We import toys for two discount chains that reopen our prices every year. We need a coaxial toy helicopter for indoor use, with two rotors turning opposite ways on one mast, which senses the surface below by infrared light.

1. Volume: 300,000 a year.
2. Cost: no more than US$3.40 ex works, unpacked.
3. Flying mass: no more than 25 g.
4. Size: it must fit a tray space 180 mm long, 145 mm wide and 115 mm high, with every moving part in any position.
5. Power: one rechargeable 3.7 V lithium cell, a drive rated at 4 W, and 0.09 h (5.4 minutes) of hover per charge.
6. Flight: no remote control and no steering. It must stay upright by itself in still room air, and climb when a palm comes within 150 mm below it.
7. Charging: from 5 V through a micro-USB B plug (6.85 x 1.8 mm, grip up to 10.6 x 8.5 mm), full within 50 minutes. The rotors must not run while it charges.
8. Abuse: it must fly again after ten falls from 1.5 m onto a wooden floor. A blade that hits something must give way, and the owner must be able to replace it without tools.
9. Looks: a red body, black trim and metallic silver on top.

The maker should be a general toy factory with moulding, metal stamping, turning, die casting, painting, printing, sewing, electronics assembly and packing. It should have regular suppliers of motors, cells, wire, springs, magnets, fasteners and drawn metal.

## Design

**What 25 grams has to do**

I plan for 22 g, so hover takes 0.022 x 9.81 = 0.22 N. The tray allows a rotor of up to 145 mm. I take about 128 mm, which leaves 8 mm at each side. For that disc, momentum theory gives 0.22^1.5 / sqrt(2 x 1.2 x 0.0129) = 0.59 W. Blades this small waste about half, so I count on 1.1 W at the rotor shafts and about 0.8 A from the cell. Both are estimates until something flies. An 85 mAh cell then lasts 85 / 800 h, or 6.4 minutes. A 100 mm rotor would need 28% more power and bring that down to 5 minutes, which misses the target.

**One motor, two directions**

Two motors, one for each rotor, would let the electronics trim the heading. They would also add 2.7 g, which takes me to 24.7 g, and a second power transistor. Nobody steers this toy, so one motor drives both rotors and an extra gear mesh reverses one of them. The price is that any small difference in drag between the rotors turns the toy slowly, and nothing corrects it.

The motor is a bought coreless one, 7 x 16 mm, with 1.1 ohm and 0.56 mN m/A. On a 3.7 V cell with 0.27 ohm of its own, and with some loss on the board, it takes 1.0 A and runs at about 38,000 rpm. A single reduction of 10.67 from a 7-tooth pinion needs a 75-tooth gear, which at module 0.3 is 23 mm across the tips. The cabin is only 18.6 mm wide inside at that level. I therefore use two stages: 24/7 x 28/9 = 10.67, which gives 3,560 rpm. The pinion drives one transfer gear, and that drives a second, identical one turned over. Each then drives one output gear, so one moulding serves both places.

About 0.48 mN m is left at the motor shaft. Times 10.67 at 80% efficiency, that makes 4.1 mN m for both rotors. Hover at 3,190 rpm needs 1.1 W / 334 rad/s = 3.3 mN m. Lift rises with the square of speed, so full duty should give about 1.25 times the weight.

Each output gear sees 2.05 mN m / 4.2 mm = 0.5 N at its teeth. A rotor jammed at the current limit makes that 1.7 N, or about 16 MPa, against 40 for moist nylon. All bearings are plain. The lift of both rotors ends on the 3.1 mm hub of the upper output gear: 0.28 N on 5.4 mm² is 0.05 MPa. Ball bearings would only add cost. That gear is acetal, because it rubs on a nylon gear below and a nylon frame above.

**A mast that must survive the floor**

The lower rotor sits on a stainless tube, 1.5 mm outside with a 0.2 mm wall. The upper rotor sits on a 1 mm shaft inside it. A blade strike high on the mast bends the shaft: at 130 N mm the stress is 32 x 130 / (pi x 1³) = 1,320 MPa. I therefore use 420 stainless, hardened to 48 HRC, which yields at about 1,360. The same blow has twice the leverage on the tube above the tower: 260 N mm, or up to 1,100 MPa, where hard-drawn 304 yields at about 1,000. The tube needs a thicker wall, and a fall's load must be worked out. The shaft runs in the gear cover and the lower hub, clear of the tube.

**Staying upright without electronics**

A gyro sensor with servos would hold the toy level, but not at this price. Each rotor gets a weighted bar that keeps its own plane, set 45 degrees ahead of the blades. Two links carry the bar's tilt to the blade holder. The balls are 6.3 mm from the mast on both, so a 15 degree tilt moves a link by 6.3 x cos 45 x sin 15 = 1.15 mm and rocks the holder 10.5 degrees. The bar's frame meets the hub there and stops.

The rotors are 26.2 mm apart. At full tilt the lower bar's weights rise 10.8 mm above their pivot, to z = 76.3 mm. The upper holder's middle is at 84, and its cambered blades, fully rocked, reach down to about 79. That leaves under 3 mm for flexing, to be tested.

A 0.3 g blade with its centre 35 mm out pulls at about 1.5 N; I allow 2 N. Its stud is upright on the loaded side and ramped on the others. The blade folds back when it hits something, and is meant to pull out by hand when folded square.

**Shells, colours and crash parts**

At 300,000 a year every plastic part is injection moulded, with walls of about 0.7 to 1.1 mm and draft on most of the long faces along the pull. The cabin halves, with skids and legs moulded on, and the boom are red polypropylene, which bends and recovers. Paint holds poorly on polypropylene, so the silver cowl is ABS and sprayed. The black panels and nose cap are ABS coloured through.

The boom is a welded shell. A solid one would weigh about 2.7 g, roughly twice as much, and pull the balance point aft. The motor stands behind the mast, with the cell and board ahead of it. I estimate the centre of mass 1 mm ahead of the mast.

**Light that must not see its own skids**

The receiver must see an echo from the palm or the floor only. The emitter lies 2.8 mm deep in a black silicone cup with a 3.2 mm bore, which cuts its light off at 37 degrees from the vertical. The skids begin at about 44 degrees.

The board stands on edge in the nose, so socket, switch and receiver all look down through the belly. Charging at 147 mA is 1.7 C, under the cell's limit of 2 C. The slide switch connects the charger only in its OFF position, and the controller refuses to start while a plug is live. The current limit of 1.6 A stays under the 1.7 A that the cell can give, but by only 5% with the electronics, so it needs a close tolerance. Four soldered wires, two from the cell and two from the motor, run above the gears. Plugs would cost money and mass.

**Putting it together**

Gears, tube, shaft, motor and cell go into one gear frame, closed by a snap-on cover. Frame and board drop onto posts in the left half, and the wires are soldered while that side is open. The boom's root goes in, the right half closes with four screws, and the panels and cowl follow. The rotor heads are pressed on last, with the shaft's foot on an anvil that reaches through a 3 mm hole in the belly. Each hub grips over only 2 mm, so about 60 N seats it. For service, two screws free the hood. It lifts a few millimetres up the mast, and then all four body screws can be reached. The cell is soldered in, so changing it is a workshop job.

**Check against the brief**

- Volume: not shown until cavities and cycle times are set. Every made part suits moulds, dies, drawn stock or board assembly.
- Cost: not costed; to be priced against US$3.40. One motor, weighted bars, plain bearings, a shared transfer gear and soldered wires serve it.
- Mass: 22 g by estimate, to be weighed.
- Size: met. 163 mm of 180 from the front of the rotor disc to the tail propeller's tip, 129 mm of 145 across the rotors, and 103 mm of 115 high with the upper bar fully tilted.
- Power: met at 3.7 V, 3.7 W at full duty. A freshly charged cell can briefly push it above 4 W, so the controller must still cap the duty.
- Hover time: 6.4 minutes calculated against 5.4, to be tested.
- Upright flight and palm sensing at 150 mm: to be tested. Dark surfaces return less light.
- Charging: 85 / 147 h is 35 minutes, plus the taper at the end; to be tested. The lockout is met: OFF also cuts the motor. The largest plug grip has no room to spare at the front leg and the switch knob if it ends 1.2 mm below the socket, so I will try real cables and lower the socket if they foul.
- Falls: to be tested, with a stronger tube. Blades that give way: met, folding 90 degrees. Pulling one out by hand has to spread the holder's two plates by about 0.45 mm each, so that force is to be tested.
- Looks: met, with black panels and silver cowl on red.

My main worry is heat. I estimate the motor can at 100 to 110 °C after a full flight. There are vents beside and behind it, but the first sample has to be measured. Past the motor's limit, or 60 °C at the cell, the vents must grow.

design.py (build123d, millimetres) builds the pieces and their assembly, and ends with product, the parts list, where each made piece names the folder of its shop programs. Part 1 of 2:

FILE: design.py
"""Coaxial infrared-sensing toy helicopter. The mast stands on x = y = 0, the tail points to +x, the left side is -y."""

import functools
import math

from build123d import *


wall = 0.9
draft, bore_draft = 1.0, 0.6  # degrees
gap = 0.05  # between mouldings that lie on each other
tight = 0.04  # interference of a shaft or pin under its knurl
rib_tight = 0.08  # of the motor between the ribs of its seat, and of a peg that is then welded
run = 0.15  # play of a moulded journal, on the diameter
fine = 0.06  # play of a steel pin or shaft in its gauged bore, on the diameter
snug = 0.04  # play of a fit that only locates
free = 0.1  # between faces that slide on each other
lead_in, small_lead_in = 0.3, 0.2
clear = 0.2  # round a post, and round what passes through an opening
socket_play = 0.02  # of a ball in its socket, on the radius

# Cabin: a barrel along x with a collar in front, a keel below and a knuckle for the boom
axis_z = 27
barrel_r = 12
barrel_axis = Axis((0, 0, axis_z), (1, 0, 0))
collar_front, collar_rear = -28.4, -22.5
collar_sections = [(collar_front, 12.35, 12.75), (collar_rear, 12.5, 13.1)]  # x, half width, half height
collar_relief = (-27.2, -23.4, 11.8, 31)  # x from, x to, radius, lowest z
brow_z, brow_profile = 31.7, [(-27, 0), (-27, 7.4), (-26, 8.9), (collar_rear - 0.3, 9), (collar_rear - 0.3, 0)]
collar_rib_x, collar_rib_angles, collar_rib_d, collar_rib_r, collar_rib_end = (-26.9, -22.7), (23, 38), 1.1, 12.65, 0.45
barrel_tail = [(9.5, barrel_r), (13.6, 5), (13.9, 0)]  # x, radius
room_tail = [(9, barrel_r - wall), (12.7, 4.7), (13, 0)]
groove_x, groove_w, groove_depth = (-19.3, -7.7, 2.1), (0.7, 1.5, 1.3), 0.25
flute_x, flute_w, flute_r = (-17.3, -9.2), 0.8, 12.3
flute_z = [axis_z + barrel_r * math.sin(math.radians(-9.5 + 7.5 * n)) for n in range(7)]
hoop_w, hoop_z, hoop_r = 0.7, (24, 34.8), 12.5  # one at each end of the flutes
dent_x, dent_w, dents = -6.7, 1.0, [(33.6, 3), (30.5, 1.3), (27.7, 3), (24.8, 1.3)]  # z, length
belly_rows = [(-28, 14.2), (-6.5, 14.2), (-5.6, 13.2), (15, 13.2)]  # x, z
belly_low_y, belly_rise = 7.3, 0.12
sill_y, sill_top, sill_chamfer = 11.1, 17.1, 0.5
flank_y, flank_top = 10.2, 22  # the land under a side panel
keel_plan = [(-27, 0), (-26.5, 4), (-22, 11.3), (11, 11.3), (14.4, 4), (14.6, 0)]
keel_room_plan = [(-26.1, 0), (-25.7, 3.7), (-21.5, 10.4), (10.4, 10.4), (13.5, 3.8), (13.7, 0)]
pod_at, pod_d, pod_y, pod_taper = (-25, 17.9), 5.7, 13.3, 4
pod_l, pod_dish_d, pod_dish, pod_dish_taper, pod_room_d = 8.9, 4.1, 0.3, 30, 4.2
knuckle_at, knuckle_r, knuckle_y, knuckle_chamfer, spine_x = (13.4, 35.4), 5, 5.2, 0.7, 7.5
knuckle_dot, knuckle_dot_d, knuckle_arc = (13.7, 32.7), 0.7, [(13, 31.6), (15.3, 31.9), (17, 33.4)]
engraving_w, engraving = 0.6, 0.3
rear_vent, rear_vent_w = (12, 15.5, 21, 28.5), 3  # behind the motor, under the boom
roof_window = (-9.5, -3, 36.9, 40)  # lightens the body under the saddle
anvil_hole_d = 3  # in the belly: an anvil backs the mast through it while the hubs are pressed on
fin_outline, fin_y = [(10.5, 40), (10.5, 41.2), (18.4, 41.5), (19.9, 40.2), (14, 40.5), (13.5, 40)], 1.9

# Skids and legs, moulded with the halves; like the boom they are polypropylene, which springs back from a crash
skid_y, skid_d, skid_end_r = 13, 1.8, 0.8
skid_path, skid_bend_r = [(-36.8, 5.1), (-28.9, skid_d / 2), (15.2, skid_d / 2)], 7
leg_x, leg_t = (-19.3, 4.3), 1.1
leg_curve = [(skid_y, 1.4), (10.9, 7.5), (6.5, 14.7)]  # y, z of the middle
leg_front, leg_rear = [(-2.2, 2.8), (-1.2, 7.5), (0.9, 14.7)], [(2.3, 3.2), (3.8, 7.5), (6.9, 14.7)]  # x from the foot, z
leg_foot, leg_heel = 3.5, 0.2
leg_rib = [(skid_y, 1.4), (11.8, 2.9), (5.3, 14.7), (6.5, 14.7), (10.9, 7.5)]
leg_rib_edge, leg_rib_w = [(0.2, 1.4), (1.3, 7.5), (3.9, 14.7)], 1.3

# Screws and posts between the halves. All four screws can be reached once the hood is lifted up the mast
screw_d, head_d, head_h, pilot_d, clear_d = 1.4, 2.7, 1.15, 1.1, 1.55
screw_point, screw_crown, screw_cross = (0.3, 1.1), (1.9, 0.65), (1.5, 0.35, 0.6)
body_screw, cowl_screw = 6, 5
boss_d, well_d, well_floor = 2.9, 3.1, 1.0
post_d, post_shoulder_d, post_tip = 1.3, 2.3, 1.4
board_y, board_t = 0.25, 0.8
board_screw, board_post = (-19.5, 24.6), (-24, 31.6)
ear_screw, ear_y = (-7, 17), (1.7, 2.9)
web_posts, web_y = [(2.95, 33), (11.9, 17)], 0.7
roof_screw, boom_screw, boom_boss_d = (-16, 36), (16, 35.4), 2.9
roof_hole_d, pilot_spare = 3.5, 0.8
cowl_screws = [(-11.9, 43.7), (6.9, 46.3)]  # x, z of the head's seat
cowl_boss_w, cowl_boss_foot = 3, (38.1, 39.5)

# Side panels
panel_foot = sill_top + 0.15
panel_outline = [(-26.9, 23.7), (-6.3, 23.7), (-2.9, 26.2), (2.9, 32.6), (9.2, 32.6), (11.6, 29.9), (11.6, panel_foot), (-24, panel_foot), (-26.9, 21.6)]
panel_face = [(11.1, 17), (12.7, 19.6), (13.4, 23), (13.6, 27), (13.2, 33)]  # y, z
panel_depth, panel_taper, panel_wall, panel_pod_d, panel_edge_r = 4, 4, 1.05, 7.6, 0.45
vent_outline, vent_depth = [(-0.5, 25.9), (3.6, 30.5), (8.9, 30.5), (8.9, 25.9)], 0.4
vent_slots, vent_w = [(4, 8.1, 29), (3.3, 8.1, 27.2)], 0.7  # x from, x to, z
vent_window = (3.2, 8.3, 26.6, 29.7)  # in the body behind the slots, where the motor's warm air leaves
panel_windows = [[(-4.2, 18.6), (4.5, 18.6), (4.5, 25.2), (-1.9, 25.2), (-4.2, 23.4)],
                 [(-12.4, 20), (-5.4, 20), (-5.4, 22.9), (-12.4, 22.9)]]  # lighten the body under the panel
# Two hooks hold each panel on ledges in the body; they are released from inside
clips, clip_w, clip_t, clip_barb, clip_y = [(-15.5, 20.3, -1), (8.2, 24.2, 1)], 2.4, 1.1, 0.5, 6.5  # x, z, the way the barb points
clip_tip = [(u, clip_y - back) for u, back in ((0, run), (clip_barb, run), (clip_barb, 0.55), (-free, 1.6), (-clip_t, 1.6))]

# Cowl: a hood over a saddle
hood_section = [(13.7, 25), (12.1, 35), (9.4, 44.7)]  # y, z
hood_inside = [(12.75, 25), (11.15, 35), (8.7, 43.8)]
hood_crown, hood_edge_r, hood_arch_l = 45.3, 0.9, 4
hood_front, hood_rear = [(-22.3, 38.6), (-18.8, 45.3)], -3.9  # the front slope passes through these
hood_hem = [(-22.25, 39.5), (-22.45, 30.2), (-26.3, 27), (-25.9, 26), (-22.7, 26), (-18.6, 29.9, 8), (-13.6, 36.3),
            (-10.9, 37.1), (-10.3, 39.2, 1.8), (-8.8, 40.15)]
hood_bevel = [(13.7, 26.9), (13.35, 26)]  # y, z: at the tip of each cheek
hood_rim_z = hood_hem[-1][1]
drum_x, drum_r, drum_top, drum_edge_r = -0.8, 8.1, 48, 1.3
turret_x, turret_y, turret_r, turret_foot = 6.9, 6.4, 2.85, 41
turret_crown, turret_side_y, turret_side_z, turret_edge_r = 49.1, 9.65, 48, 1.2
mast_hole_d, cowl_well_d = 3.4, 3.4
saddle_edge = [(9.5, 35.9), (9.1, 34.9)]  # outer and inner corner: y, z
saddle_plan = [(-13.5, 10), (11.4, 10), (12.9, 8.8), (14.2, 6.6), (14.2, knuckle_y + 0.15), (2.2, knuckle_y + 0.15)]
saddle_steps = [(-9.9, -7.6, 8.9), (-7.6, -5.3, 8.2), (-5.3, -2.6, 7.1), (-2.6, 4.4, 6.45)]  # x from, x to, y
saddle_window = (-7, 4.2)  # front end and half width; lightens the saddle under the drum
plinth_r, plinth_edge_r, plinth_room_w, saddle_wall = 3.2, 0.35, 4.4, 1.1

# Nose cap
nose_x, nose_flat, nose_r, nose_wall = -34.3, (-34, 6.8), 12.1, 1.1
nose_draft, nose_fullness = 3, (1.25, 1.15)
nose_tab_w, nose_tab_t, nose_hook_x, nose_hook = 5, 1, (-27.55, -26.85), 0.55
lamp_at, lamp_tilt, lamp_boss_d, lamp_boss_l, lamp_edge_r = (-34, 15.6), 45, 6, 3.6, 0.6
lamp_boss_taper, lamp_blend_r = 7, 0.9
lamp_mouth = (3.6, 0.7, 25)  # diameter, depth, taper
lamp_pocket_z, lamp_pocket_r = (16.1, 21), 0.2  # lets the core leave the slanted bore

# Boom
boom_wall = 0.75
boom_rows = [(12.8, 3.3, 30.5, 40.4, 1.3), (90, 2.2, 31.3, 35.8, 0.8)]  # x, half width, bottom, top, chamfer
boom_seam_z, boom_seam, boom_end = 34, [(32.8, 31.85), (35.2, 34)], 0.5
boom_pegs, boom_peg_d, peg_root_d = (23, 39, 60, 80), 1.2, 2.2  # welded into the cover by ultrasound
boom_side_draft = 1.5
# The solid root butts on the end of the knuckle's slot, tight on a boss and two pegs. The boss stops short, so the screw clamps the cheeks on the root
boom_block_end, boom_block_foot, boom_slot_l = 18.2, 33.2, 8
boom_slot_fall = 1.2  # the slot's floor falls toward the tail, so that the knuckle's rim leaves no fin under the boom
boom_squeeze, boom_tight, boom_boss_short = 0.03, 0.06, 0.3
cheek_peg, cheek_peg_d, cheek_peg_y = (14.2, 38.2), 1.2, 1.7
tail_x, tail_post, tail_neck = 85.7, (3.6, 41), (3, 41.9)  # diameter, top
tail_hub_d, tail_hub_h, tail_blade_z, tail_pitch, tail_turn = 3.6, 2.3, 1.5, 17, -14
tail_blade_plan = [(1.2, -1), (4, -2.3, 2), (12.9, -2.3, 0.8), (12.5, 2.3, 2), (3.4, 2.3, 2), (1.2, 1)]  # x, y, corner radius
tail_journal_d, tail_head_d, tail_head = 1.9, 2.7, 0.7
tail_shank_d, tail_shank, tail_stake = 1.4, 7.2, (2.2, 0.8)  # the pin is staked inside the boom: diameter, height
tail_dish = (1.35, 0.35, 20)  # diameter, depth, taper

# Rotor heads: z counts from the middle of the blade holder
UPPER, LOWER = 1, -1  # the hand of a rotor: the upper one turns clockwise, seen from above
lower_z, upper_z = 57.8, 84
lower_turn, upper_turn, bar_lead, blade_lag = 0, -5, 45, 8
plate_t, root_gap, pivot_x, holder_end_r, holder_w, block_x = 1.0, 1.5, 10.5, 2.4, 5.8, 6.7
holder_taper_x, window_x, window_y = (4.2, 7.7), 3.5, 3.9
trunnion_d, trunnion_shoulder_d, trunnion_x = 1.2, 1.7, 3.3
holder_peg_x, holder_peg_d = 5.2, 1.2
holder_stake = (1.9, 0.6)  # diameter, height; a head of 1.6 leaves no rim to hold by
holder_edge_r = 0.3
cap_notch = [(0.5, 2), (0.85, 0.15)]  # half width, z
base_notch = [(0.8, 2), (0.75, 0.15)]  # a notch that narrows upward would lock the base in its mould
link_y, link_l, ball_d, ball_neck_d, ball_root_d = 6.3, 8.2, 1.4, 0.85, 1.1
link_head_d, link_back, link_edge_r, link_mouth_d, link_face = 2.7, 1.35, 0.35, 1.28, 0.7
link_shank, link_blend_r = (1.3, 1.1), 1.2  # width, thickness
link_slit_w, link_slit_y = 0.9, 0.6  # parts each socket into two jaws that spring over the ball
rock_z = -0.5  # the trunnions and the holder's balls lie in one plane, so that both links stay the same length
bar_z = rock_z + link_l
bar_r, bar_rod_d, bar_frame, bar_frame_r = 32, 1.35, (5.4, 5.5, 2.2), 0.8
bar_gusset, gusset_t = [(2.4, -2.2), (12, -0.3), (12, 0.3), (2.4, 2.2)], 1.1
rod_flare, bar_lug_d = (2.1, 1.6), 2.9  # diameter and length of the rod's blend into the frame
weight_d, weight_h, weight_side, weight_edge_r, bar_teeter = 7, 4.7, 3.1, 0.3, 15
weight_core = (2.4, 3.1)  # diameter and depth of a hollow from below, against sink
loop_outline, loop_inside, loop_w = [(2.75, 1), (2.65, 3.9), (0.7, 6.5)], (3.9, 5.5), 1.4
bar_pin_d, bar_pin_l, stub_pin_l, stub_pin_head = 1, 5, 2, (1.5, 0.3)
hub_d, hub_top = {LOWER: 3, UPPER: 2.6}, {LOWER: 10.3, UPPER: 9.1}
hub_collar, collar_top = {LOWER: (3, -3.6), UPPER: (2.8, -3.8)}, 2  # diameter, foot
hub_grip = 2  # only the end of a hub's bore is tight: it presses on with about 60 N, less than the gear below it holds
dimple_z, dimple_d, dimple = (4.4, 6.2), 0.8, 0.2
blade_t = 0.72  # the edges would thin out to about 0.3, which doesn't fill
eye_r, blade_fold = 2.3, (-98, 82)
# A stud is upright on its outer side, which bears the blade's pull of 2 N, and ramped on the others:
# a blade is pushed in between the plates, and is pulled out again when folded square
stud_d, stud_top, stud_tip_d = 1.8, 1.2, 0.6
blade_rows = [(2, (-2.8, 1.4), (3.2, 1.2), (9.9, -4.7)), (54, (-2.2, 1.8), (2.2, 1.6), (7, -0.6))]  # x; three points y, z of the mean line
blade_plan = [(2.65, -2), (51.7, -1.6, 1.2), (53.5, 6.3, 1.1), (9.4, 8.9, 3), (5.3, 2.6, 4), (2.65, 1.9)]  # x, y, corner radius
blade_neck, blade_neck_w = [(1, -0.65), (3.2, -0.65), (6, 1.5), (2.65, 1.5), (2.65, 0.65), (1, 0.65)], 3.4

# Mast: a hard-drawn tube and a shaft hardened to a spring temper, which runs in the gear cover and the lower hub, clear of the tube
tube_d, tube_wall, tube_z = 1.5, 0.2, (19.7, 62.3)
shaft_d, shaft_z = 1.0, (14.3, 89.3)
tube_knurl, shaft_knurls = 2, [(1.2, 3.9), (73, 74.8)]  # length at each end; from, to along the shaft
sleeve_d, sleeve_wall, sleeve_l = 1.9, 0.4, 11.7  # cut 0.4 short of the upper hub, so that it never binds
tower_top = 52
tower_tip_d = 2.8  # 2.4 leaves too thin a wall to fill

# Gear train, module 0.3, greased: 7 / 24, then 9 / 28 to each rotor. Lift goes from hub to hub and on into the frame
module, backlash, pressure_angle, dedendum, root_fillet = 0.3, 0.025, 20, 1.25, 0.08
pinion_teeth, wheel_teeth, small_teeth, output_teeth = 7, 24, 9, 28
profile_shift = {small_teeth: 0.25, output_teeth: -0.25}
# Lift raises the shaft's gear by 0.2 and the wheels sink by 0.15; 0.35 then stays between them
face_w, wheel_w, low_level, mid_level, top_level = 1.4, 1, 15.3, 17.4, 18.9
small_l, pinion_l, pinion_z = 2.1, 3.7, 17
tube_hub, shaft_hub = (3.1, 3.6), (2.3, 3.5)  # diameter, length
gate_ring, gate_recess = (1.9, 2.8), 0.2  # radii and depth of a groove that keeps the gate's scar under a gear's face
gear_pin_d, gear_pin_l, pin_knurl = 0.8, 6.8, 0.7
motor_x, motor_d, motor_l, motor_shaft_d, motor_shaft_l, motor_bush_l = 8, 7, 16, 0.8, 4.5, 3

# Gear frame and its cover
frame_wall, tooth_room = 0.7, 0.2
cover_z, cover_top, deck_z, deck_top = 14.3, 15.1, 20.6, 21.3
floor_z = 14.15  # the cabin's floor at the seam: with its draft it stays clear of the cover
tower_d, tower_step, tower_foot, tower_slot = 3.6, 46.5, (4.7, 23.4), (24.8, 44)
channel_w, tower_room_d = 1.8, 3.4
motor_seat_d, motor_seat_top, seat_window, web_top, ear_w = 8.5, 28.5, (2.6, 22.8, 27), 35, 2.9
seat_ribs, seat_rib_d = 6, 0.8
cradle_x, cradle_w, cradle_top = (-8.4, -2.4), 11, 31.5  # a shelf and a back; the cell is taped to the back and swells freely toward the nose
spacer_d, spacer_shift, thrust_boss_d = 2.6, 0.4, 2
lobe_gap_w = 2  # joins the rooms of the second wheel and the pinion, where a wall would be too thin to fill
hook_angles, hook_w, hook_root, hook_barb, hook_h, hook_window = (115, -30), 2.4, 0.8, 0.4, 1.4, 1.1
hook_ramp = 0.2  # the barb's underside rises by this, and takes up the frame's tolerance

# Cell, board and the parts along the board's edge
cell_size, cell_fold_r, cell_pad = (7.5, 17, 12), 2, (10, 8, 1)  # the pad: width, height, thickness
cell_x = cradle_x[1] - cell_pad[2] - cell_size[0] / 2
usb_x, usb_size, usb_land_w, usb_land_z = -19.4, (7.5, 2.5, 5), 9.4, 14.25
usb_mouth_z = 13.6  # so low that the grip of a plug, 10.6 x 8.5, clears the belly, the switch knob and the front leg
board_foot, board_holes = 16.1, [(board_screw, 1.6), (board_post, post_d + clear)]
usb_land = [(usb_x + side * usb_land_w / 2, z) for side, z in ((-1, board_foot), (-1, usb_land_z), (1, usb_land_z), (1, board_foot))]
board_outline = [(-31.8, 20.8), (-27.1, board_foot), *usb_land, (-13.7, board_foot), (-13.7, 17.7), (-8.7, 17.7), (-8.7, 20.5), (-11.4, 20.5),
                 (-12, 21.1), (-12, 33.3), (-30, 33.3), (-31.8, 31.5)]
usb_bevel, usb_mouth, usb_mouth_l = 1, [(2.6, 0.3), (3.45, 1.1), (3.45, 2.15)], 3.6  # micro-USB B: 6.9 x 1.85
usb_tongue, usb_tongue_l = (-2.5, 2.5, 1.3, 1.9), 2.7
charge_lamp, charge_window = (-25.6, 17.7), (2.2, 2.6)  # the green lamp for a full cell shows through the belly beside the socket
switch_x, switch_z, switch_size, knob_w, knob_l, switch_travel = -24.1, 16.4, (6.8, 3, 3), 1.5, 4, 2
receiver_x, receiver_z, receiver_size, lens_d, lens_pitch = -17.1, 16.6, (6.8, 3, 2.2), 2, 2.6  # Heimdall package, side-looking: 6.8 x 3 x 3.2
led_d, led_l, led_flange, led_pitch, lead_w, lead_l = 3, 5.2, (3.8, 1), 2.54, 0.5, 3
emitter_x, emitter_z, shroud_d, shroud_back, shroud_z = -11, 16.9, 4.8, 0.55, 11.1  # emitter_z: the back of its base
# The emitter is a short T-3/4 lamp. It lies so deep in its shroud that none of its light falls on the skids
emitter_d, emitter_l, emitter_base = 1.8, 3, (3.3, 2.4, 1.6)  # the base: diameter, across its flats, height
shroud_bore = emitter_base[0] - free
switch_pins, receiver_pins, tab_l, tab_t = (3, 2, 0.7), (4, 1.27, 0.5), 1.1, 0.2  # count, pitch, width of the solder tabs
lamp_depth = 4.3  # from the boss's face to the back of the lamp's flange
lug_x, wire_bend = 9.6, 1.8
motor_wires = {"motor plus": (1.4, 2.4, 6), "motor minus": (2.2, 3.2, 6.8)}  # y at the lug, beside the tower and over the cell
wire_run = [(2.8, 37), (-9.7, 34.2), (-14.3, 31.9)]  # x, z beside the tower, over the cell and beside the board
cell_wires, cell_wire_y = {"cell plus": 23.6, "cell minus": 24.6}, 4.5  # z at the cell
wire_d, wire_pad_z, wire_pads = 0.6, 31.9, {"cell minus": -13.4, "cell plus": -15.6, "motor plus": -17.8, "motor minus": -20}


def lean(length, angle=draft):
    return length * math.tan(math.radians(angle))


def polar(radius, angle, about=(0, 0)):
    return (about[0] + radius * math.cos(math.radians(angle)), about[1] + radius * math.sin(math.radians(angle)))


def bearing(a, b):
    return math.degrees(math.atan2(b[1] - a[1], b[0] - a[0]))


def included(a, b, opposite):
    return math.degrees(math.acos((a * a + b * b - opposite * opposite) / (2 * a * b)))


def tip_r(teeth):
    return module * (teeth / 2 + 1 + profile_shift.get(teeth, 0))


def boom_row(x):
    root, tip = boom_rows
    return [a + (b - a) * (x - root[0]) / (tip[0] - root[0]) for a, b in zip(root, tip)]


def cheek_y(x, z):
    """Where a cheek of the knuckle bears on the boom's side."""
    return boom_row(x)[1] - lean(max(z - boom_seam_z, 0), boom_side_draft) - boom_squeeze


def meshed(at, teeth, turn, other_at, other_teeth):
    """The turn of a gear at other_at whose gaps meet the teeth of the gear at at."""
    line = bearing(at, other_at)
    return line + 180 + 180 / other_teeth + (line - turn) * teeth / other_teeth


mast_at, motor_at = (0, 0), (motor_x, 0)
output_centres = module * (small_teeth + output_teeth) / 2
first_angle = included(motor_x, output_centres, module * (pinion_teeth + wheel_teeth) / 2)
second_angle = first_angle - included(output_centres, output_centres, module * wheel_teeth)
first_at, second_at = polar(output_centres, first_angle), polar(output_centres, second_angle)
second_turn = meshed(first_at, wheel_teeth, 0, second_at, wheel_teeth)
gear_places = [(mast_at, output_teeth), (first_at, wheel_teeth), (second_at, wheel_teeth), (motor_at, pinion_teeth)]
lobes = [(at, tip_r(teeth) + tooth_room) for at, teeth in gear_places]
hooks = [Plane((*polar(r + frame_wall + gap, angle, at), 0), x_dir=(*polar(1, angle), 0), z_dir=(*polar(1, angle - 90), 0))
         for (at, r), angle in zip(lobes[1:], hook_angles)]
lamp_plane = Plane(Pos(lamp_at[0], 0, lamp_at[1]) * Rot(0, 90 - lamp_tilt, 0))  # its z runs up the lamp's bore
boom_slot_y = cheek_y(*boom_screw)
screw_joints = [(roof_screw, 0), (board_screw, board_y + board_t), (ear_screw, ear_y[1])]  # place, y at which the right half bears
UP, DOWN, LEFT, RIGHT, AFT, FORE = (0, 0, 1), (0, 0, -1), (0, -1, 0), (0, 1, 0), (1, 0, 0), (-1, 0, 0)
FAR = 30  # a cut that goes right through
BASE = (Align.CENTER, Align.CENTER, Align.MIN)


def level(z):
    return Plane.XY.offset(z)


def flank(y):
    """The plane at y, drawn in x and z."""
    return Plane.XZ.offset(-y)


def station(x):
    """The plane at x, drawn in y and z."""
    return Plane.YZ.offset(x)


def to_left(points):
    return [(-y, z) for y, z in points]


def both_sides(points):
    return [*points, *to_left([p for p in points if p[0]])[::-1]]


def polygon(plane, points, inset=0):
    """A closed outline; a third number rounds that corner."""
    corners = [p[:2] for p in points]
    clockwise = sum(a[0] * b[1] - b[0] * a[1] for a, b in zip(corners, corners[1:] + corners[:1])) < 0
    with BuildSketch(plane) as sketch:
        Polygon(*corners[::-1 if clockwise else 1], align=None)
        for u, v, radius in (p for p in points if len(p) == 3):
            fillet(sketch.vertices().sort_by_distance((u, v, 0))[0], radius)
        if inset:
            offset(amount=-inset, kind=Kind.INTERSECTION)
    return sketch.sketch


def rectangle(plane, u0, u1, v0, v1):
    return polygon(plane, [(u0, v0), (u1, v0), (u1, v1), (u0, v1)])


def circles(plane, centres, d):
    with BuildSketch(plane) as sketch:
        with Locations(*centres):
            Circle(d / 2)
    return sketch.sketch


def cones(plane, centres, d, length, way, taper=draft):
    """Drafted pins that stand on the plane with diameter d and narrow along way."""
    with BuildPart() as part:
        with Locations([Plane(plane.from_local_coords(centre), z_dir=way).location for centre in centres]):
            Cone(d / 2, d / 2 - lean(length, taper), length, align=BASE)
    return part.part


def staked_heads(z, centres, d, height):
    """The ends of studs, melted down under z."""
    with BuildPart() as part:
        extrude(circles(level(z), centres, d), height, dir=DOWN)
        fillet(part.edges().group_by(Axis.Z)[0], small_lead_in)
    return part.part


def slot(plane, a, b, width):
    with BuildSketch(plane) as sketch:
        with Locations(((a[0] + b[0]) / 2, (a[1] + b[1]) / 2)):
            SlotCenterToCenter(math.dist(a, b), width, rotation=bearing(a, b))
    return sketch.sketch


def band(plane, one, other):
    """The area between two arcs of three points each."""
    with BuildSketch(plane) as sketch:
        with BuildLine():
            ThreePointArc(*one)
            ThreePointArc(*other)
            Line(one[0], other[0])
            Line(one[2], other[2])
        make_face()
    return sketch.sketch


def barrel_strips(x, inner_r, outer_r, heights, width):
    """Level strips of a ring round the barrel, on its left side."""
    with BuildSketch(station(x)) as sketch:
        with Locations([(-barrel_r, z) for z in heights]):
            Rectangle(2 * barrel_r, width)
        with Locations((0, axis_z)):
            Circle(outer_r, mode=Mode.INTERSECT)
            Circle(inner_r, mode=Mode.SUBTRACT)
    return sketch.sketch


# ---------------------------------------------------------------- cabin


def keel_run(inset=0):
    with BuildPart() as part:
        sections = []
        for x, z in belly_rows:
            low = z + inset
            if inset and low < cover_z:
                side = [(y, floor_z + lean(y, bore_draft)) for y in (0, belly_low_y, flank_y - inset)]
            elif inset:
                side = [(0, low + belly_rise), (belly_low_y, low + 2 * belly_rise), (flank_y - inset, low + 2 * belly_rise + gap)]
            else:
                side = [(0, low + belly_rise), (belly_low_y, low), (sill_y - sill_chamfer, low + belly_rise),
                        (sill_y, low + belly_rise + sill_chamfer), (sill_y, sill_top), (flank_y, sill_top + gap)]
            sections.append(polygon(station(x + inset / 2), to_left([*side, (flank_y - inset, flank_top - inset / 2), (0, axis_z - inset)])))
        loft(sections, ruled=True)
    return part.part


def keel(inset=0):
    with BuildPart() as part:
        add(keel_run(inset))
        extrude(polygon(level(0), [(x, -y) for x, y in (keel_room_plan if inset else keel_plan)]), FAR, dir=UP, mode=Mode.INTERSECT)
    return part.part


def collar():
    with BuildPart() as ribs:
        centres = to_left([polar(collar_rib_r, angle, (0, axis_z)) for angle in collar_rib_angles])
        extrude(circles(station(collar_rib_x[0]), centres, collar_rib_d), collar_rib_x[1] - collar_rib_x[0], dir=AFT)
        fillet(ribs.edges().filter_by(GeomType.CIRCLE), collar_rib_end)
    with BuildPart() as part:
        for x, half_width, half_height in collar_sections:
            with BuildSketch(station(x)):
                with Locations((0, axis_z)):
                    Ellipse(half_height, half_width, rotation=90)
        loft(ruled=True)
        split(bisect_by=Plane.XZ)
        split(bisect_by=station(collar_front).rotated((0, 0, draft)))
        revolve(polygon(flank(0), [(x, brow_z + r) for x, r in brow_profile]), Axis((0, 0, brow_z), AFT), 180)
        add(ribs.part)
        extrude(polygon(flank(-flank_y), panel_outline, -gap), FAR, dir=LEFT, mode=Mode.SUBTRACT)
    return part.part


def knuckle():
    with BuildPart() as part:
        extrude(slot(flank(0), (spine_x, knuckle_at[1]), knuckle_at, 2 * knuckle_r), knuckle_y, dir=LEFT, taper=draft)
        chamfer(part.edges().group_by(Axis.Y)[0], knuckle_chamfer)
        extrude(polygon(flank(0), fin_outline), fin_y, dir=LEFT)
        with BuildSketch(flank(-knuckle_y)):
            with BuildLine() as arc:
                ThreePointArc(*knuckle_arc)
            SlotArc(arc.edges()[0], engraving_w)
            with Locations(knuckle_dot):
                Circle(knuckle_dot_d / 2)
        extrude(amount=engraving, dir=RIGHT, mode=Mode.SUBTRACT)
    return part.part


def pod():
    """The round boss on the chin."""
    with BuildPart() as part:
        add(cones(flank(pod_l - pod_y), [pod_at], pod_d + 2 * lean(pod_l, pod_taper), pod_l, LEFT, pod_taper))
        chamfer(part.edges().filter_by(GeomType.CIRCLE).sort_by(Axis.Y)[0], engraving)
        add(cones(flank(-pod_y), [pod_at], pod_dish_d, pod_dish, RIGHT, pod_dish_taper), mode=Mode.SUBTRACT)
    return part.part


def leg_arc(shift):
    """The leg's curve, moved outward."""
    return to_left([(y + shift, z) for y, z in leg_curve])


def leg():
    foot_z = leg_curve[0][1]
    with BuildPart() as rib:
        extrude(polygon(station(-FAR), to_left(leg_rib)), 2 * FAR, dir=AFT)
        extrude(band(flank(0), *([(x + s * leg_rib_w / 2, z) for x, z in leg_rib_edge] for s in (-1, 1))), FAR, dir=LEFT, mode=Mode.INTERSECT)
    with BuildPart() as part:
        with BuildSketch(flank(0)):
            with BuildLine():
                for edge, way in ((leg_front, -1), (leg_rear, 1)):
                    side = ThreePointArc(*edge)
                    TangentArc(edge[0], (way * leg_foot, foot_z + leg_heel), tangent=-(side % 0))
                Polyline((-leg_foot, foot_z + leg_heel), (-leg_foot, foot_z), (leg_foot, foot_z), (leg_foot, foot_z + leg_heel))
                Line(leg_front[2], leg_rear[2])
            make_face()
        extrude(amount=FAR, dir=LEFT)
        extrude(band(station(-FAR), leg_arc(leg_t / 2), leg_arc(-leg_t / 2)), 2 * FAR, dir=AFT, mode=Mode.INTERSECT)
        add(rib.part)
    return part.part


def skid():
    with BuildPart() as part:
        with BuildLine(flank(-skid_y)) as path:
            FilletPolyline(*skid_path, radius=skid_bend_r)
        with BuildSketch(Plane((skid_path[-1][0], -skid_y, skid_path[-1][1]), x_dir=UP, z_dir=AFT)):
            Circle(skid_d / 2)
        sweep(path=path.wire())
        fillet([e for f in part.faces().filter_by(GeomType.PLANE) for e in f.edges()], skid_end_r)
        with Locations([(x, 0, 0) for x in leg_x]):
            add(leg())
    return part.part


@functools.cache
def cabin_skin():
    """The outside of the left half."""
    grooves = [(x + side * (w / 2 - depth), barrel_r - depth)
               for x, w in zip(groove_x, groove_w) for side, depth in ((-1, 0), (-1, groove_depth), (1, groove_depth), (1, 0))]
    barrel = [(collar_front + wall, 0), (collar_front + wall, barrel_r), *grooves, *barrel_tail]
    with BuildPart() as part:
        revolve(polygon(flank(0), [(x, axis_z + r) for x, r in barrel]), barrel_axis, 180)
        extrude(barrel_strips(flute_x[0], barrel_r - wall / 2, flute_r, flute_z, flute_w), flute_x[1] - flute_x[0], dir=AFT)
        for x, way in zip(flute_x, (FORE, AFT)):
            extrude(barrel_strips(x, barrel_r - wall / 2, hoop_r, [sum(hoop_z) / 2], hoop_z[1] - hoop_z[0]), hoop_w, dir=way)
        for z, length in dents:
            extrude(barrel_strips(dent_x, barrel_r - engraving, barrel_r + wall, [z], dent_w), length, dir=AFT, mode=Mode.SUBTRACT)
        add(collar())
        add(keel())
        add(knuckle())
        add(pod())
    return part.part


@functools.cache
def cabin_room():
    """The hollow of the left half."""
    front, rear, radius, lowest = collar_relief
    with BuildPart() as relief:
        revolve(polygon(flank(0), [(front, axis_z), (front + wall / 2, axis_z + radius), (rear - wall / 2, axis_z + radius), (rear, axis_z)]), barrel_axis, 180)
        split(bisect_by=level(lowest))
    with BuildPart() as spine:
        extrude(slot(flank(0), (spine_x, knuckle_at[1]), knuckle_at, 2 * (knuckle_r - wall)), knuckle_y - wall, dir=LEFT, taper=draft)
    with BuildPart() as part:
        revolve(polygon(flank(0), [(x, axis_z + r) for x, r in [(collar_front - 2, 0), (collar_front - 2, barrel_r - wall), *room_tail]]), barrel_axis, 180)
        add(keel(wall))
        add(relief.part)
        add(spine.part)
        root_x, _, root_low, *_ = boom_rows[0]
        extrude(rectangle(flank(0), root_x - wall, FAR, root_low - wall, 2 * FAR), barrel_r, dir=LEFT, taper=-draft, mode=Mode.SUBTRACT)
        add(cones(flank(0), [pod_at], pod_room_d, pod_y - pod_dish - wall, LEFT))
        half = nose_tab_w / 2 + free
        extrude(rectangle(flank(0), nose_hook_x[0] - gap, nose_hook_x[1] + clear, axis_z - half, axis_z + half), barrel_r - wall + nose_hook, dir=LEFT)
    return part.part


def belly_notch(x, width, depth):
    """An opening in the floor, cut in from the seam."""
    plan = [(x - width / 2, 0), (x + width / 2, 0), (x + width / 2 - lean(depth), -depth), (x - width / 2 + lean(depth), -depth)]
    with BuildPart() as part:
        extrude(polygon(level(board_foot), plan), board_foot - belly_rows[-1][1], dir=DOWN)
    return part.part


def boom_slot():
    """The left half of the slot in the knuckle; its cheek follows the boom's side."""
    sections, rise = [], lean(boom_slot_y, bore_draft)
    for (x, _, low, top, _), fall in ((boom_rows[0], 0), (boom_row(boom_rows[0][0] + boom_slot_l), boom_slot_fall)):
        cheek = [(cheek_y(x, z), z) for z in (low - fall, boom_seam_z, top)]
        sections.append(polygon(station(x), to_left([(0, low - fall - rise), *cheek, (0, top + rise)])))
    with BuildPart() as part:
        loft(sections, ruled=True)
    return part.part


@functools.cache
def cabin_openings(left):
    """The notches and windows of a half, drawn on the left side."""
    with BuildPart() as part:
        add(boom_slot())
        extrude(rectangle(flank(0), *roof_window), barrel_r, dir=LEFT, taper=draft)
        extrude(circles(level(cover_z), [mast_at], anvil_hole_d), 2 * wall, dir=DOWN)
        extrude(rectangle(flank(0), *rear_vent), rear_vent_w / 2, dir=LEFT, taper=draft)
        extrude(circles(level(axis_z), [mast_at], roof_hole_d), barrel_r + 1, dir=UP)
        extrude(circles(level(shroud_z), [(emitter_x, 0)], shroud_d + clear), emitter_z - shroud_z, dir=UP)
        for window in (*(polygon(flank(-clip_y), outline) for outline in panel_windows), rectangle(flank(-clip_y), *vent_window)):
            extrude(window, barrel_r + clear - clip_y, dir=LEFT, taper=draft)
        for x, z, way in clips:
            half = clip_w / 2 + clear
            window = rectangle(flank(gap - clip_y), x + way * free, x - way * (clip_t + clip_barb + 2 * clear), z - half, z + half)
            extrude(window, barrel_r + clear - clip_y, dir=LEFT, taper=bore_draft)
        if left:
            add(belly_notch(switch_x, knob_w + switch_travel + 4 * clear, switch_size[1] / 2 + knob_w / 2))
            add(belly_notch(receiver_x, lens_pitch + lens_d + 2 * lead_in, receiver_size[1]))
        else:
            add(belly_notch(usb_x, usb_land_w + 2 * lead_in, board_y + board_t + usb_size[1] + lead_in))
            add(belly_notch(charge_lamp[0] + lead_in, *charge_window))
            half = cowl_boss_w / 2 + free
            for (x, _), foot in zip(cowl_screws, cowl_boss_foot):
                extrude(rectangle(level(foot - 1), x - half, x + half, -half, 0), cowl_boss_w, dir=UP)
    return part.part


def pillar(at, d, y):
    """A drafted boss that grows from the left wall and ends at y with diameter d."""
    reach = y + barrel_r
    with BuildPart() as part:
        add(cones(flank(-barrel_r), [at], d + 2 * lean(reach, bore_draft), reach, RIGHT, bore_draft))
    return part.part


def boom_boss(shrink=0, end=boom_slot_y - boom_boss_short):
    """It grows from the left cheek."""
    start = boom_rows[0][1] + free
    return cones(flank(-start), [boom_screw], boom_boss_d - shrink, start + end, RIGHT, bore_draft)


def cheek_pin(shrink=0, end=cheek_peg_y):
    """The peg on the left cheek."""
    start = boom_rows[0][1] + free
    return cones(flank(-start), [cheek_peg], cheek_peg_d - shrink, start - end, RIGHT, 2 * draft)


def cabin_half(left, bosses):
    """A half shell with its skid and bosses, drawn on the left side."""
    with BuildPart() as hollow:
        add(cabin_room())
        for boss in bosses:
            add(boss, mode=Mode.SUBTRACT)
        for x, z, way in clips:
            ledge = rectangle(flank(-clip_y), x, x + way * (free + wall), z - clip_w / 2, z + clip_w / 2)
            extrude(ledge, barrel_r - clip_y, dir=LEFT, taper=-bore_draft, mode=Mode.SUBTRACT)
    with BuildPart() as part:
        add(cabin_skin())
        add(skid())
        add(hollow.part, mode=Mode.SUBTRACT)
        add(cabin_openings(left), mode=Mode.SUBTRACT)
        add(cheek_pin())
        chamfer(part.edges().filter_by(GeomType.CIRCLE).sort_by_distance((cheek_peg[0], -cheek_peg_y, cheek_peg[1]))[0], small_lead_in)
    return part.part


def cowl_pilots():
    with BuildPart() as part:
        for x, seat in cowl_screws:
            add(cones(level(seat - wall), [(x, 0)], pilot_d + gap, cowl_screw - wall + pilot_spare, DOWN, bore_draft))
    return part.part


@functools.cache
def make_left_body():
    screwed = [(roof_screw, 0), (board_screw, board_y), (ear_screw, ear_y[0])]
    posts = [*((at, -web_y - gap, web_y + post_tip) for at in web_posts), (board_post, board_y, board_y + board_t + 2 * lead_in)]
    with BuildPart() as ties:
        for (x, z), edge in ((roof_screw, axis_z + barrel_r), (ear_screw, belly_rows[-1][1])):
            tip, root = wall / 2, wall / 2 + lean(barrel_r)
            extrude(polygon(level(z), [(x - tip, 0), (x + tip, 0), (x + root, -barrel_r), (x - root, -barrel_r)]), edge - z, dir=UP)
    with BuildPart() as part:
        add(cabin_half(True, [ties.part, *(pillar(at, boss_d, y) for at, y in screwed), *(pillar(at, post_shoulder_d, y) for at, y, _ in posts)]))
        for at, y in screwed[1:]:
            extrude(circles(flank(0), [at], boss_d), y, dir=RIGHT)
        extrude(circles(flank(0), [board_post], post_shoulder_d), board_y, dir=RIGHT)
        for at, y, tip in posts:
            extrude(circles(flank(y), [at], post_d), tip - y, dir=RIGHT)
            chamfer(part.edges().filter_by(GeomType.CIRCLE).sort_by_distance((at[0], tip, at[1]))[0], lead_in)
        add(boom_boss())
        chamfer(part.edges().filter_by(GeomType.CIRCLE).sort_by_distance((boom_screw[0], boom_slot_y, boom_screw[1]))[0], small_lead_in)
        for (x, seat), foot in zip(cowl_screws, cowl_boss_foot):
            extrude(rectangle(flank(0), x - cowl_boss_w / 2, x + cowl_boss_w / 2, foot, seat - wall), cowl_boss_w / 2, dir=LEFT, both=True)
        add(cowl_pilots(), mode=Mode.SUBTRACT)
        for at, y in [*screwed, (boom_screw, boom_slot_y)]:
            add(cones(flank(y), [at], pilot_d + gap, body_screw - well_floor + pilot_spare, LEFT, bore_draft), mode=Mode.SUBTRACT)
    return part.part


def screw_wells():
    """The screws' wells and holes in the right half."""
    with BuildPart() as part:
        for at, y in [*screw_joints, (boom_screw, boom_slot_y)]:
            depth = barrel_r + 2 - y - well_floor
            add(cones(flank(barrel_r + 2), [at], well_d + 2 * lean(depth, bore_draft), depth, LEFT, bore_draft))
            extrude(circles(flank(y - gap), [at], clear_d), well_floor + gap, dir=RIGHT)
    return part.part


@functools.cache
def make_right_body():
    bosses = [*(pillar(at, well_d + 2 * wall, -y) for at, y in screw_joints), *(pillar(at, boss_d, -web_y - gap) for at in web_posts)]
    with BuildPart() as part:
        add(mirror(cabin_half(False, bosses), about=Plane.XZ, mode=Mode.PRIVATE))
        add(screw_wells(), mode=Mode.SUBTRACT)
        extrude(circles(flank(web_y), web_posts, post_d + clear), post_tip + 1, dir=RIGHT, mode=Mode.SUBTRACT)
    return part.part


def panel_bed():
    """What a side panel lies on, seen along x."""
    with BuildSketch(station(-FAR)) as sketch:
        with Locations((0, axis_z)):
            Circle(barrel_r + gap)
            Rectangle(2 * (flank_y + gap), 2 * FAR)
    return sketch.sketch


def panel_blank(inset):
    face = to_left([(y - inset, z) for y, z in panel_face])
    with BuildPart() as part:
        extrude(polygon(flank(-flank_y), panel_outline, inset), panel_depth, dir=LEFT, taper=panel_taper)
        with BuildSketch(station(-FAR)):
            with BuildLine():
                Spline(*face)
                Polyline(face[0], (0, face[0][1]), (0, face[-1][1]), face[-1])
            make_face()
        extrude(amount=2 * FAR, dir=AFT, mode=Mode.INTERSECT)
        if not inset:
            fillet(part.faces().filter_by(GeomType.EXTRUSION).sort_by(SortBy.AREA)[-1].edges(), panel_edge_r)
        extrude(circles(flank(0), [pod_at], panel_pod_d + 2 * inset), FAR, dir=LEFT, mode=Mode.SUBTRACT)
    return part.part


def panel_hollow():
    with BuildPart() as part:
        add(panel_blank(panel_wall))
        extrude(polygon(flank(-barrel_r - gap - free), vent_outline, -wall), 2, dir=LEFT, mode=Mode.SUBTRACT)
    return part.part


def panel_clips():
    root_y = barrel_r + free
    profile = [(0, root_y), *clip_tip, (-clip_t - lean(root_y - clip_tip[-1][1]), root_y)]
    with BuildPart() as part:
        for x, z, way in clips:
            extrude(polygon(level(z), [(x + way * u, -y) for u, y in profile]), clip_w / 2, both=True)
    return part.part


@functools.cache
def make_left_panel():
    vent_y = max(y for y, _ in panel_face) - vent_depth
    with BuildPart() as hollow:
        add(panel_hollow())
        for x, z, way in clips:
            pad = rectangle(flank(0), x + way * (clip_barb + free), x - way * (clip_t + clear), z - clip_w / 2 - free, z + clip_w / 2 + free)
            extrude(pad, FAR, dir=LEFT, mode=Mode.SUBTRACT)
    with BuildPart() as part:
        add(panel_blank(0))
        add(hollow.part, mode=Mode.SUBTRACT)
        extrude(panel_bed(), 2 * FAR, dir=AFT, mode=Mode.SUBTRACT)
        add(panel_clips())
        extrude(polygon(flank(-vent_y), vent_outline), wall, dir=LEFT, mode=Mode.SUBTRACT)
        for x0, x1, z in vent_slots:
            extrude(slot(flank(0), (x0 + vent_w / 2, z), (x1 - vent_w / 2, z), vent_w), FAR, dir=LEFT, mode=Mode.SUBTRACT)
    return part.part


@functools.cache
def make_right_panel():
    # Two notches in its edge let the body's screws pass
    with BuildPart() as part:
        add(mirror(make_left_panel(), about=Plane.XZ, mode=Mode.PRIVATE))
        extrude(circles(flank(0), [board_screw, ear_screw], well_d + clear), FAR, dir=RIGHT, mode=Mode.SUBTRACT)
    return part.part


def hood_form(inset):
    """Brow, drum and turret of the hood, before the hem is cut; with an inset, the hollow in them."""
    side = hood_inside if inset else hood_section
    (x0, z0), (x1, z1) = hood_front
    slope = (x1 - x0) / (z1 - z0)
    low, shift = side[0][1], inset * math.hypot(1, slope)
    foot = hood_rim_z - 2
    with BuildPart() as brow:
        with BuildSketch(station(-FAR)):
            with BuildLine():
                ThreePointArc(*side)
                ThreePointArc(*to_left(side))
                ThreePointArc(side[2], (0, hood_crown - inset), to_left(side)[2])
                Line(side[0], to_left(side)[0])
            make_face()
        extrude(amount=2 * FAR, dir=AFT)
        profile = [(x0 + shift + slope * (low - 1 - z0), low - 1), (x1 + shift + slope, z1 + 1),
                   (hood_rear - inset, z1 + 1), (hood_rear - inset + lean(z1 - low + 2, 2 * draft), low - 1)]
        extrude(polygon(flank(0), profile), FAR, dir=LEFT, both=True, mode=Mode.INTERSECT)
        if not inset:
            fillet([e for e in brow.edges() if e.center().Z > low + 1], hood_edge_r)
    with BuildPart() as drum:
        add(cones(level(foot), [(drum_x, 0)], 2 * (drum_r - inset), drum_top - inset - foot, UP))
        fillet(drum.edges().sort_by(Axis.Z)[-1], drum_edge_r - inset)
        split(bisect_by=station(turret_x), keep=Keep.BOTTOM)
    with BuildPart() as turret:
        extrude(slot(level(foot), (turret_x, -turret_y), (turret_x, turret_y), 2 * (turret_r - inset)), turret_crown + 1 - foot, taper=draft)
        roof = [(y, z - inset) for y, z in both_sides([(turret_side_y, turret_side_z), (0, turret_crown)])]
        extrude(band(station(-FAR), roof, [(y, z + FAR) for y, z in roof]), 2 * FAR, dir=AFT, mode=Mode.SUBTRACT)
        if not inset:
            fillet(turret.faces().sort_by(Axis.Z)[-1].edges(), turret_edge_r)
    with BuildPart() as part:
        add(brow.part)
        add(drum.part)
        add(turret.part)
    return part.part


def hood_hem_cut(points):
    """All that lies under the hood's lower edge."""
    with BuildPart() as part:
        extrude(polygon(flank(0), [*points, (FAR, hood_rim_z), (FAR, 0), (points[0][0], 0)]), FAR, dir=LEFT, both=True)
        extrude(rectangle(level(hood_rim_z), turret_x - plinth_r, FAR, -FAR, FAR), turret_foot - hood_rim_z, dir=UP)
        bevel = [*hood_bevel, (FAR, hood_bevel[1][1]), (FAR, hood_bevel[0][1])]
        for side in (bevel, to_left(bevel)):
            extrude(polygon(station(points[0][0]), side), FAR, dir=AFT)
    return part.part


def hood_wells():
    with BuildPart() as part:
        for x, seat in cowl_screws:
            depth = turret_crown + 1 - seat
            add(cones(level(seat + depth), [(x, 0)], cowl_well_d + 2 * lean(depth), depth, DOWN))
            extrude(circles(level(seat), [(x, 0)], clear_d), wall, dir=DOWN)
        extrude(circles(level(drum_top + 1), [mast_at], mast_hole_d), 1 + wall, dir=DOWN)
    return part.part


@functools.cache
def hood_hollow():
    (x0, z0), (x1, z1) = hood_hem[:2]
    with BuildPart() as part:
        add(hood_form(wall))
        for x, seat in cowl_screws:
            add(cones(level(seat + cowl_boss_w), [(x, 0)], cowl_well_d + 2 * wall, cowl_boss_w + wall, DOWN), mode=Mode.SUBTRACT)
        extrude(polygon(flank(0), [(-FAR, z1), (x1 + wall, z1), (x0 + wall, z0), (-FAR, z0)]), FAR, dir=LEFT, both=True, mode=Mode.SUBTRACT)
        arch = station(x1 - free)
        extrude(circles(arch, [(0, axis_z)], 2 * (barrel_r + free)) - rectangle(arch, -FAR, FAR, 0, z1 - 1), hood_arch_l, dir=AFT)
    return part.part


@functools.cache
def make_hood():
    with BuildPart() as part:
        add(hood_form(0))
        add(hood_hollow(), mode=Mode.SUBTRACT)
        add(hood_hem_cut([(-FAR, hood_hem[0][1]), *hood_hem]), mode=Mode.SUBTRACT)
        add(hood_wells(), mode=Mode.SUBTRACT)
    return part.part


def saddle_bed(x):
    """The barrel under the saddle, and the bevel of the saddle's edges."""
    (y0, z0), (y1, z1) = saddle_edge
    with BuildSketch(station(x)) as sketch:
        with Locations((0, axis_z)):
            Circle(barrel_r + gap)
        add(polygon(Plane.XY, both_sides([(FAR, 0), (FAR, z0), (y0, z0), (2 * y1 - y0, 2 * z1 - z0)])))
    return sketch.sketch


def plinth_rooms():
    with BuildPart() as part:
        extrude(slot(level(axis_z), (turret_x, -turret_y), (turret_x, turret_y), plinth_room_w), turret_foot - saddle_wall - axis_z, taper=draft)
    return part.part


@functools.cache
def make_saddle():
    plan = [*saddle_plan, *[(x, -y) for x, y in saddle_plan][::-1]]
    foot = saddle_edge[0][1]
    with BuildPart() as part:
        extrude(circles(station(-FAR), [(0, axis_z)], 2 * (barrel_r + gap + saddle_wall)), 2 * FAR, dir=AFT)
        add(cones(level(foot), [(turret_x, -turret_y), (turret_x, turret_y)], 2 * plinth_r, turret_foot - foot, UP))
        fillet(part.edges().group_by(Axis.Z)[-1], plinth_edge_r)
        for x0, x1, y in saddle_steps:
            for way in (-1, 1):
                extrude(rectangle(level(foot), x0, x1, way * y, way * (y - 2 * wall)), hood_rim_z - gap - foot)
        extrude(saddle_bed(-FAR), 2 * FAR, dir=AFT, mode=Mode.SUBTRACT)
        add(plinth_rooms(), mode=Mode.SUBTRACT)
        extrude(polygon(level(0), plan), 2 * FAR, dir=UP, mode=Mode.INTERSECT)
        extrude(rectangle(level(0), saddle_window[0], turret_x, -saddle_window[1], saddle_window[1]), 2 * FAR, dir=UP, mode=Mode.SUBTRACT)
        half = cowl_boss_w / 2 + free
        extrude(rectangle(level(0), -FAR, cowl_screws[0][0] + half, -half, half), 2 * FAR, dir=UP, mode=Mode.SUBTRACT)
    return part.part


def nose_form(inset):
    rim_x = collar_front - gap
    flat = (nose_flat[0] + inset, axis_z + nose_flat[1])
    with BuildPart() as part:
        with BuildSketch(flank(0)):
            with BuildLine():
                face = TangentArc((nose_x + inset, axis_z), flat, tangent=(0, 1))
                Spline(flat, (rim_x, axis_z + nose_r - inset), tangents=(face % 1, (1, lean(1, nose_draft))), tangent_scalars=nose_fullness)
                Polyline((rim_x, axis_z + nose_r - inset), (rim_x, axis_z), (nose_x + inset, axis_z))
            make_face()
        revolve(axis=barrel_axis)
    return part.part


def lamp_hole():
    """It is tight on the lamp, which so carries the cap until the halves are shut."""
    half = (led_d - tight) / 2
    (low, high), (mouth_d, mouth_l, mouth_taper) = lamp_pocket_z, lamp_mouth
    with BuildPart() as part:
        pocket = polygon(station(lamp_at[0]), [(-half, low, lamp_pocket_r), (half, low, lamp_pocket_r), (half, high), (-half, high)])
        extrude(pocket, collar_front - gap - lamp_at[0], dir=AFT)
        split(bisect_by=Plane(lamp_plane.origin, z_dir=lamp_plane.x_dir))
        extrude(circles(lamp_plane, [(0, 0)], 2 * half), lamp_depth + 2)
        extrude(circles(lamp_plane.offset(lamp_depth - led_flange[1] - gap), [(0, 0)], led_flange[0] + free), 1, dir=AFT)
        add(cones(lamp_plane, [(0, 0)], mouth_d, mouth_l, lamp_plane.z_dir, mouth_taper))
    return part.part

@functools.cache
def make_nose_cap():
    tab_y = barrel_r - wall - gap
    with BuildPart() as boss:
        add(cones(lamp_plane.offset(lamp_boss_l), [(0, 0)], lamp_boss_d, lamp_boss_l, -lamp_plane.z_dir, lamp_boss_taper))
        fillet(boss.edges().filter_by(GeomType.CIRCLE).sort_by(SortBy.RADIUS)[0], lamp_edge_r)
    with BuildPart() as tabs:
        extrude(circles(station(nose_x), [(0, axis_z)], 2 * tab_y), nose_hook_x[1] - nose_x, dir=AFT)
        extrude(circles(station(nose_hook_x[0]), [(0, axis_z)], 2 * (tab_y + nose_hook)), nose_hook_x[1] - nose_hook_x[0], dir=AFT)
        extrude(rectangle(station(nose_x), -FAR, FAR, axis_z - nose_tab_w / 2, axis_z + nose_tab_w / 2), FAR, dir=AFT, mode=Mode.INTERSECT)
        extrude(rectangle(station(nose_x), nose_tab_t - tab_y, tab_y - nose_tab_t, 0, 2 * FAR), FAR, dir=AFT, mode=Mode.SUBTRACT)
    with BuildPart() as hollow:
        add(nose_form(nose_wall))
        add(tabs.part, mode=Mode.SUBTRACT)
    with BuildPart() as part:
        add(nose_form(0))
        add(boss.part)
        fillet(part.edges(Select.NEW), lamp_blend_r)
        add(hollow.part, mode=Mode.SUBTRACT)
        add(split(tabs.part, bisect_by=station(collar_front - nose_wall / 2), mode=Mode.PRIVATE))
        add(lamp_hole(), mode=Mode.SUBTRACT)
    return part.part


# ---------------------------------------------------------------- tail


def boom_section(row, inset, x, floor=True):
    _, y, low, top, corner = row
    y, low, top, corner = y - inset, low + inset, top - inset, corner - (2 - math.sqrt(2)) * inset
    shoulder = y - lean(top - corner - boom_seam_z, boom_side_draft)
    bottom = [(y - corner, low), (y, low + corner)] if floor else [(y, axis_z)]
    return polygon(station(x), both_sides([*bottom, (y, boom_seam_z), (shoulder, top - corner), (shoulder - corner, top)]))


def boom_form():
    root, tip = boom_rows
    with BuildPart() as part:
        loft([boom_section(root, 0, root[0]), boom_section(tip, 0, tip[0]), boom_section(tip, boom_end, tip[0] + boom_end)], ruled=True)
    return part.part


def boom_room(floor):
    root, tip = boom_rows
    with BuildPart() as part:
        loft([boom_section(root, boom_wall, root[0] - gap, floor), boom_section(tip, boom_wall, tip[0] - boom_wall + boom_end, floor)], ruled=True)
    return part.part


def under_seam():
    (x0, z0), (x1, z1) = boom_seam
    return polygon(flank(0), [(0, z0), (x0, z0), (x1, z1), (2 * tail_x, z1), (2 * tail_x, 0), (0, 0)])


def boom_floor(x):
    return boom_row(x)[2] + boom_wall


def boom_holes():
    """For the boss, for the left cheek's peg and for the right one's."""
    peg = cheek_pin(tight, cheek_peg_y - lead_in)
    return [boom_boss(boom_tight, boom_rows[0][1]), peg, mirror(peg, about=Plane.XZ, mode=Mode.PRIVATE)]


@functools.cache
def make_boom():
    top, post_foot = boom_rows[0][3], boom_rows[1][3] - boom_wall / 2
    with BuildPart() as hollow:
        add(boom_room(floor=False))
        add(cones(level(top), [(x, 0) for x in boom_pegs], peg_root_d, top - boom_seam_z, DOWN), mode=Mode.SUBTRACT)
        extrude(rectangle(level(top), 0, boom_block_end, -FAR, FAR), top - boom_block_foot, dir=DOWN, taper=bore_draft, mode=Mode.SUBTRACT)
        bridge = rectangle(level(tail_neck[1] - tail_shank), tail_x - tail_neck[0] / 2, tail_x + tail_neck[0] / 2, -FAR, FAR)
        extrude(bridge, tail_shank, mode=Mode.SUBTRACT)
    with BuildPart() as part:
        add(boom_form())
        add(hollow.part, mode=Mode.SUBTRACT)
        extrude(under_seam(), FAR, dir=LEFT, both=True, mode=Mode.SUBTRACT)
        for x in boom_pegs:
            extrude(circles(level(boom_seam_z), [(x, 0)], boom_peg_d), boom_seam_z - boom_floor(x) - lead_in, dir=DOWN)
            chamfer(part.edges().filter_by(GeomType.CIRCLE).sort_by_distance((x, 0, 0))[0], small_lead_in)
        add(cones(level(post_foot), [(tail_x, 0)], tail_post[0], tail_post[1] - post_foot, UP, bore_draft))
        extrude(circles(level(tail_post[1]), [(tail_x, 0)], tail_neck[0]), tail_neck[1] - tail_post[1])
        extrude(circles(level(boom_seam_z), [(tail_x, 0)], tail_shank_d + run), FAR, mode=Mode.SUBTRACT)
        add(boom_holes(), mode=Mode.SUBTRACT)
    return part.part


@functools.cache
def make_boom_cover():
    with BuildPart() as part:
        add(boom_form())
        add(boom_room(floor=True), mode=Mode.SUBTRACT)
        extrude(under_seam(), FAR, dir=LEFT, both=True, mode=Mode.INTERSECT)
        for x in boom_pegs:
            foot = boom_floor(x) - clear
            extrude(circles(level(foot), [(x, 0)], boom_peg_d + 2 * boom_wall), boom_seam_z - foot)
            extrude(circles(level(boom_floor(x)), [(x, 0)], boom_peg_d - rib_tight), FAR, mode=Mode.SUBTRACT)
    return part.part


def tail_blade_plane():
    return Plane((0, 0, tail_blade_z), x_dir=AFT, z_dir=(0, *polar(1, 90 + tail_pitch)))


@functools.cache
def make_tail_propeller():
    with BuildPart() as blade:
        extrude(rectangle(tail_blade_plane(), 0, FAR, -tail_hub_d, tail_hub_d), blade_t / 2, both=True)
        extrude(polygon(level(0), tail_blade_plan), FAR, mode=Mode.INTERSECT)
    with BuildPart() as part:
        Cylinder(tail_hub_d / 2, tail_hub_h, align=BASE)
        with PolarLocations(0, 2):
            add(blade.part)
        Cylinder(tail_journal_d / 2 + free, tail_hub_h, align=BASE, mode=Mode.SUBTRACT)
    return part.part


@functools.cache
def make_tail_pin():
    journal = tail_hub_h + 2 * free
    dish_d, dish, dish_taper = tail_dish
    with BuildPart() as part:
        extrude(circles(level(0), [(0, 0)], tail_shank_d), tail_shank, dir=DOWN)
        add(staked_heads(-tail_shank, [(0, 0)], *tail_stake))
        Cylinder(tail_journal_d / 2, journal, align=BASE)
        extrude(circles(level(journal), [(0, 0)], tail_head_d), tail_head)
        fillet(part.edges().sort_by(Axis.Z)[-1], lead_in)
        add(cones(level(journal + tail_head), [(0, 0)], dish_d, dish, DOWN, dish_taper), mode=Mode.SUBTRACT)
    return part.part


# ---------------------------------------------------------------- rotor heads


def holder_plate(z):
    quarter = [(pivot_x, holder_end_r), (holder_taper_x[1], holder_end_r), (holder_taper_x[0], holder_w / 2)]
    half = both_sides(quarter)
    with BuildSketch(level(z)) as sketch:
        Polygon(*half, *[(-x, -y) for x, y in half], align=None)
        with GridLocations(2 * pivot_x, 0, 2, 1):
            Circle(holder_end_r)
            Circle(stud_d / 2 + free, mode=Mode.SUBTRACT)
        Rectangle(window_x, window_y, mode=Mode.SUBTRACT)
    return sketch.sketch


def ball_stud(root):
    """A ball on its neck, along y from root."""
    with BuildPart() as part:
        with BuildSketch():
            with Locations((0, link_y)):
                Circle(ball_d / 2)
            add(polygon(Plane.XY, [(0, root), (ball_root_d / 2, root), (ball_neck_d / 2, link_y - ball_d / 2), (ball_neck_d / 2, link_y), (0, link_y)]))
            split(bisect_by=Plane.YZ)
        revolve(axis=Axis.Y)
    return part.part


def trunnion_seats():
    with BuildPart() as part:
        extrude(slot(station(0), (0, rock_z), (0, root_gap), trunnion_d + run), trunnion_x + free, dir=AFT, both=True)
    return part.part


@functools.cache
def make_holder_base():
    with BuildPart() as part:
        extrude(holder_plate(-root_gap / 2), root_gap)
        Box(2 * block_x, FAR, FAR, mode=Mode.INTERSECT)
        extrude(polygon(flank(0), both_sides(base_notch)), FAR, dir=LEFT, both=True, mode=Mode.SUBTRACT)
        extrude(holder_plate(-root_gap / 2), plate_t, dir=DOWN)
        fillet(part.faces().sort_by(Axis.Z)[0].outer_wire().edges(), holder_edge_r)
        with Locations((0, 0, rock_z)):
            with PolarLocations(0, 2):
                add(ball_stud(holder_w / 2 - engraving))
        add(trunnion_seats(), mode=Mode.SUBTRACT)
        with GridLocations(2 * holder_peg_x, 0, 2, 1):
            Cylinder((holder_peg_d + run) / 2, FAR, mode=Mode.SUBTRACT)
    return part.part


def cap_notches():
    with BuildPart() as part:
        for way in (-1, 1):
            extrude(polygon(flank(way * holder_w / 2), both_sides(cap_notch)), engraving, dir=LEFT, both=True)
    return part.part


@functools.cache
def make_holder_cap():
    pegs = [(-holder_peg_x, 0), (holder_peg_x, 0)]
    with BuildPart() as part:
        extrude(holder_plate(root_gap / 2), plate_t)
        add(cap_notches(), mode=Mode.SUBTRACT)
        for way in (-1, 1):
            keeper = rectangle(level(root_gap / 2), way * window_x / 2, way * trunnion_x, -trunnion_d / 2, trunnion_d / 2)
            extrude(keeper, root_gap / 2 - rock_z - (trunnion_d + run) / 2, dir=DOWN)
        extrude(circles(level(root_gap / 2), pegs, holder_peg_d), root_gap + plate_t, dir=DOWN)
        add(staked_heads(-root_gap / 2 - plate_t, pegs, *holder_stake))
    return part.part


def mean_line(row, hand, rise=0):
    """A section's mean line, or the face that lies rise above it."""
    points = row[1:]
    side = Edge.make_three_point_arc(*[(y, z, 0) for y, z in points])
    return [(hand * y, z + rise / side.tangent_at(Vector(y, z)).X) for y, z in points]


def blade_studs():
    foot = root_gap / 2 - gap
    with BuildPart() as part:
        Cylinder(stud_d / 2, 2 * foot)
        for way in (-1, 1):
            loft([circles(level(way * foot), [(0, 0)], stud_d), circles(level(way * stud_top), [((stud_d - stud_tip_d) / 2, 0)], stud_tip_d)], ruled=True)
    return part.part


def blade(hand):
    with BuildPart() as part:
        loft([band(station(row[0]), mean_line(row, hand, blade_t / 2), mean_line(row, hand, -blade_t / 2)) for row in blade_rows], ruled=True)
        extrude(polygon(level(-FAR / 2), [(x, hand * y, *r) for x, y, *r in blade_plan]), FAR, mode=Mode.INTERSECT)
        extrude(polygon(flank(0), blade_neck), blade_neck_w / 2, dir=LEFT, both=True)
        Cylinder(eye_r, root_gap - 2 * free)
        add(blade_studs())
    return part.part


@functools.cache
def make_upper_blade():
    return blade(UPPER)


@functools.cache
def make_lower_blade():
    return blade(LOWER)


def hub_r(hand, z):
    return hub_d[hand] / 2 - lean(z - rock_z, bore_draft)
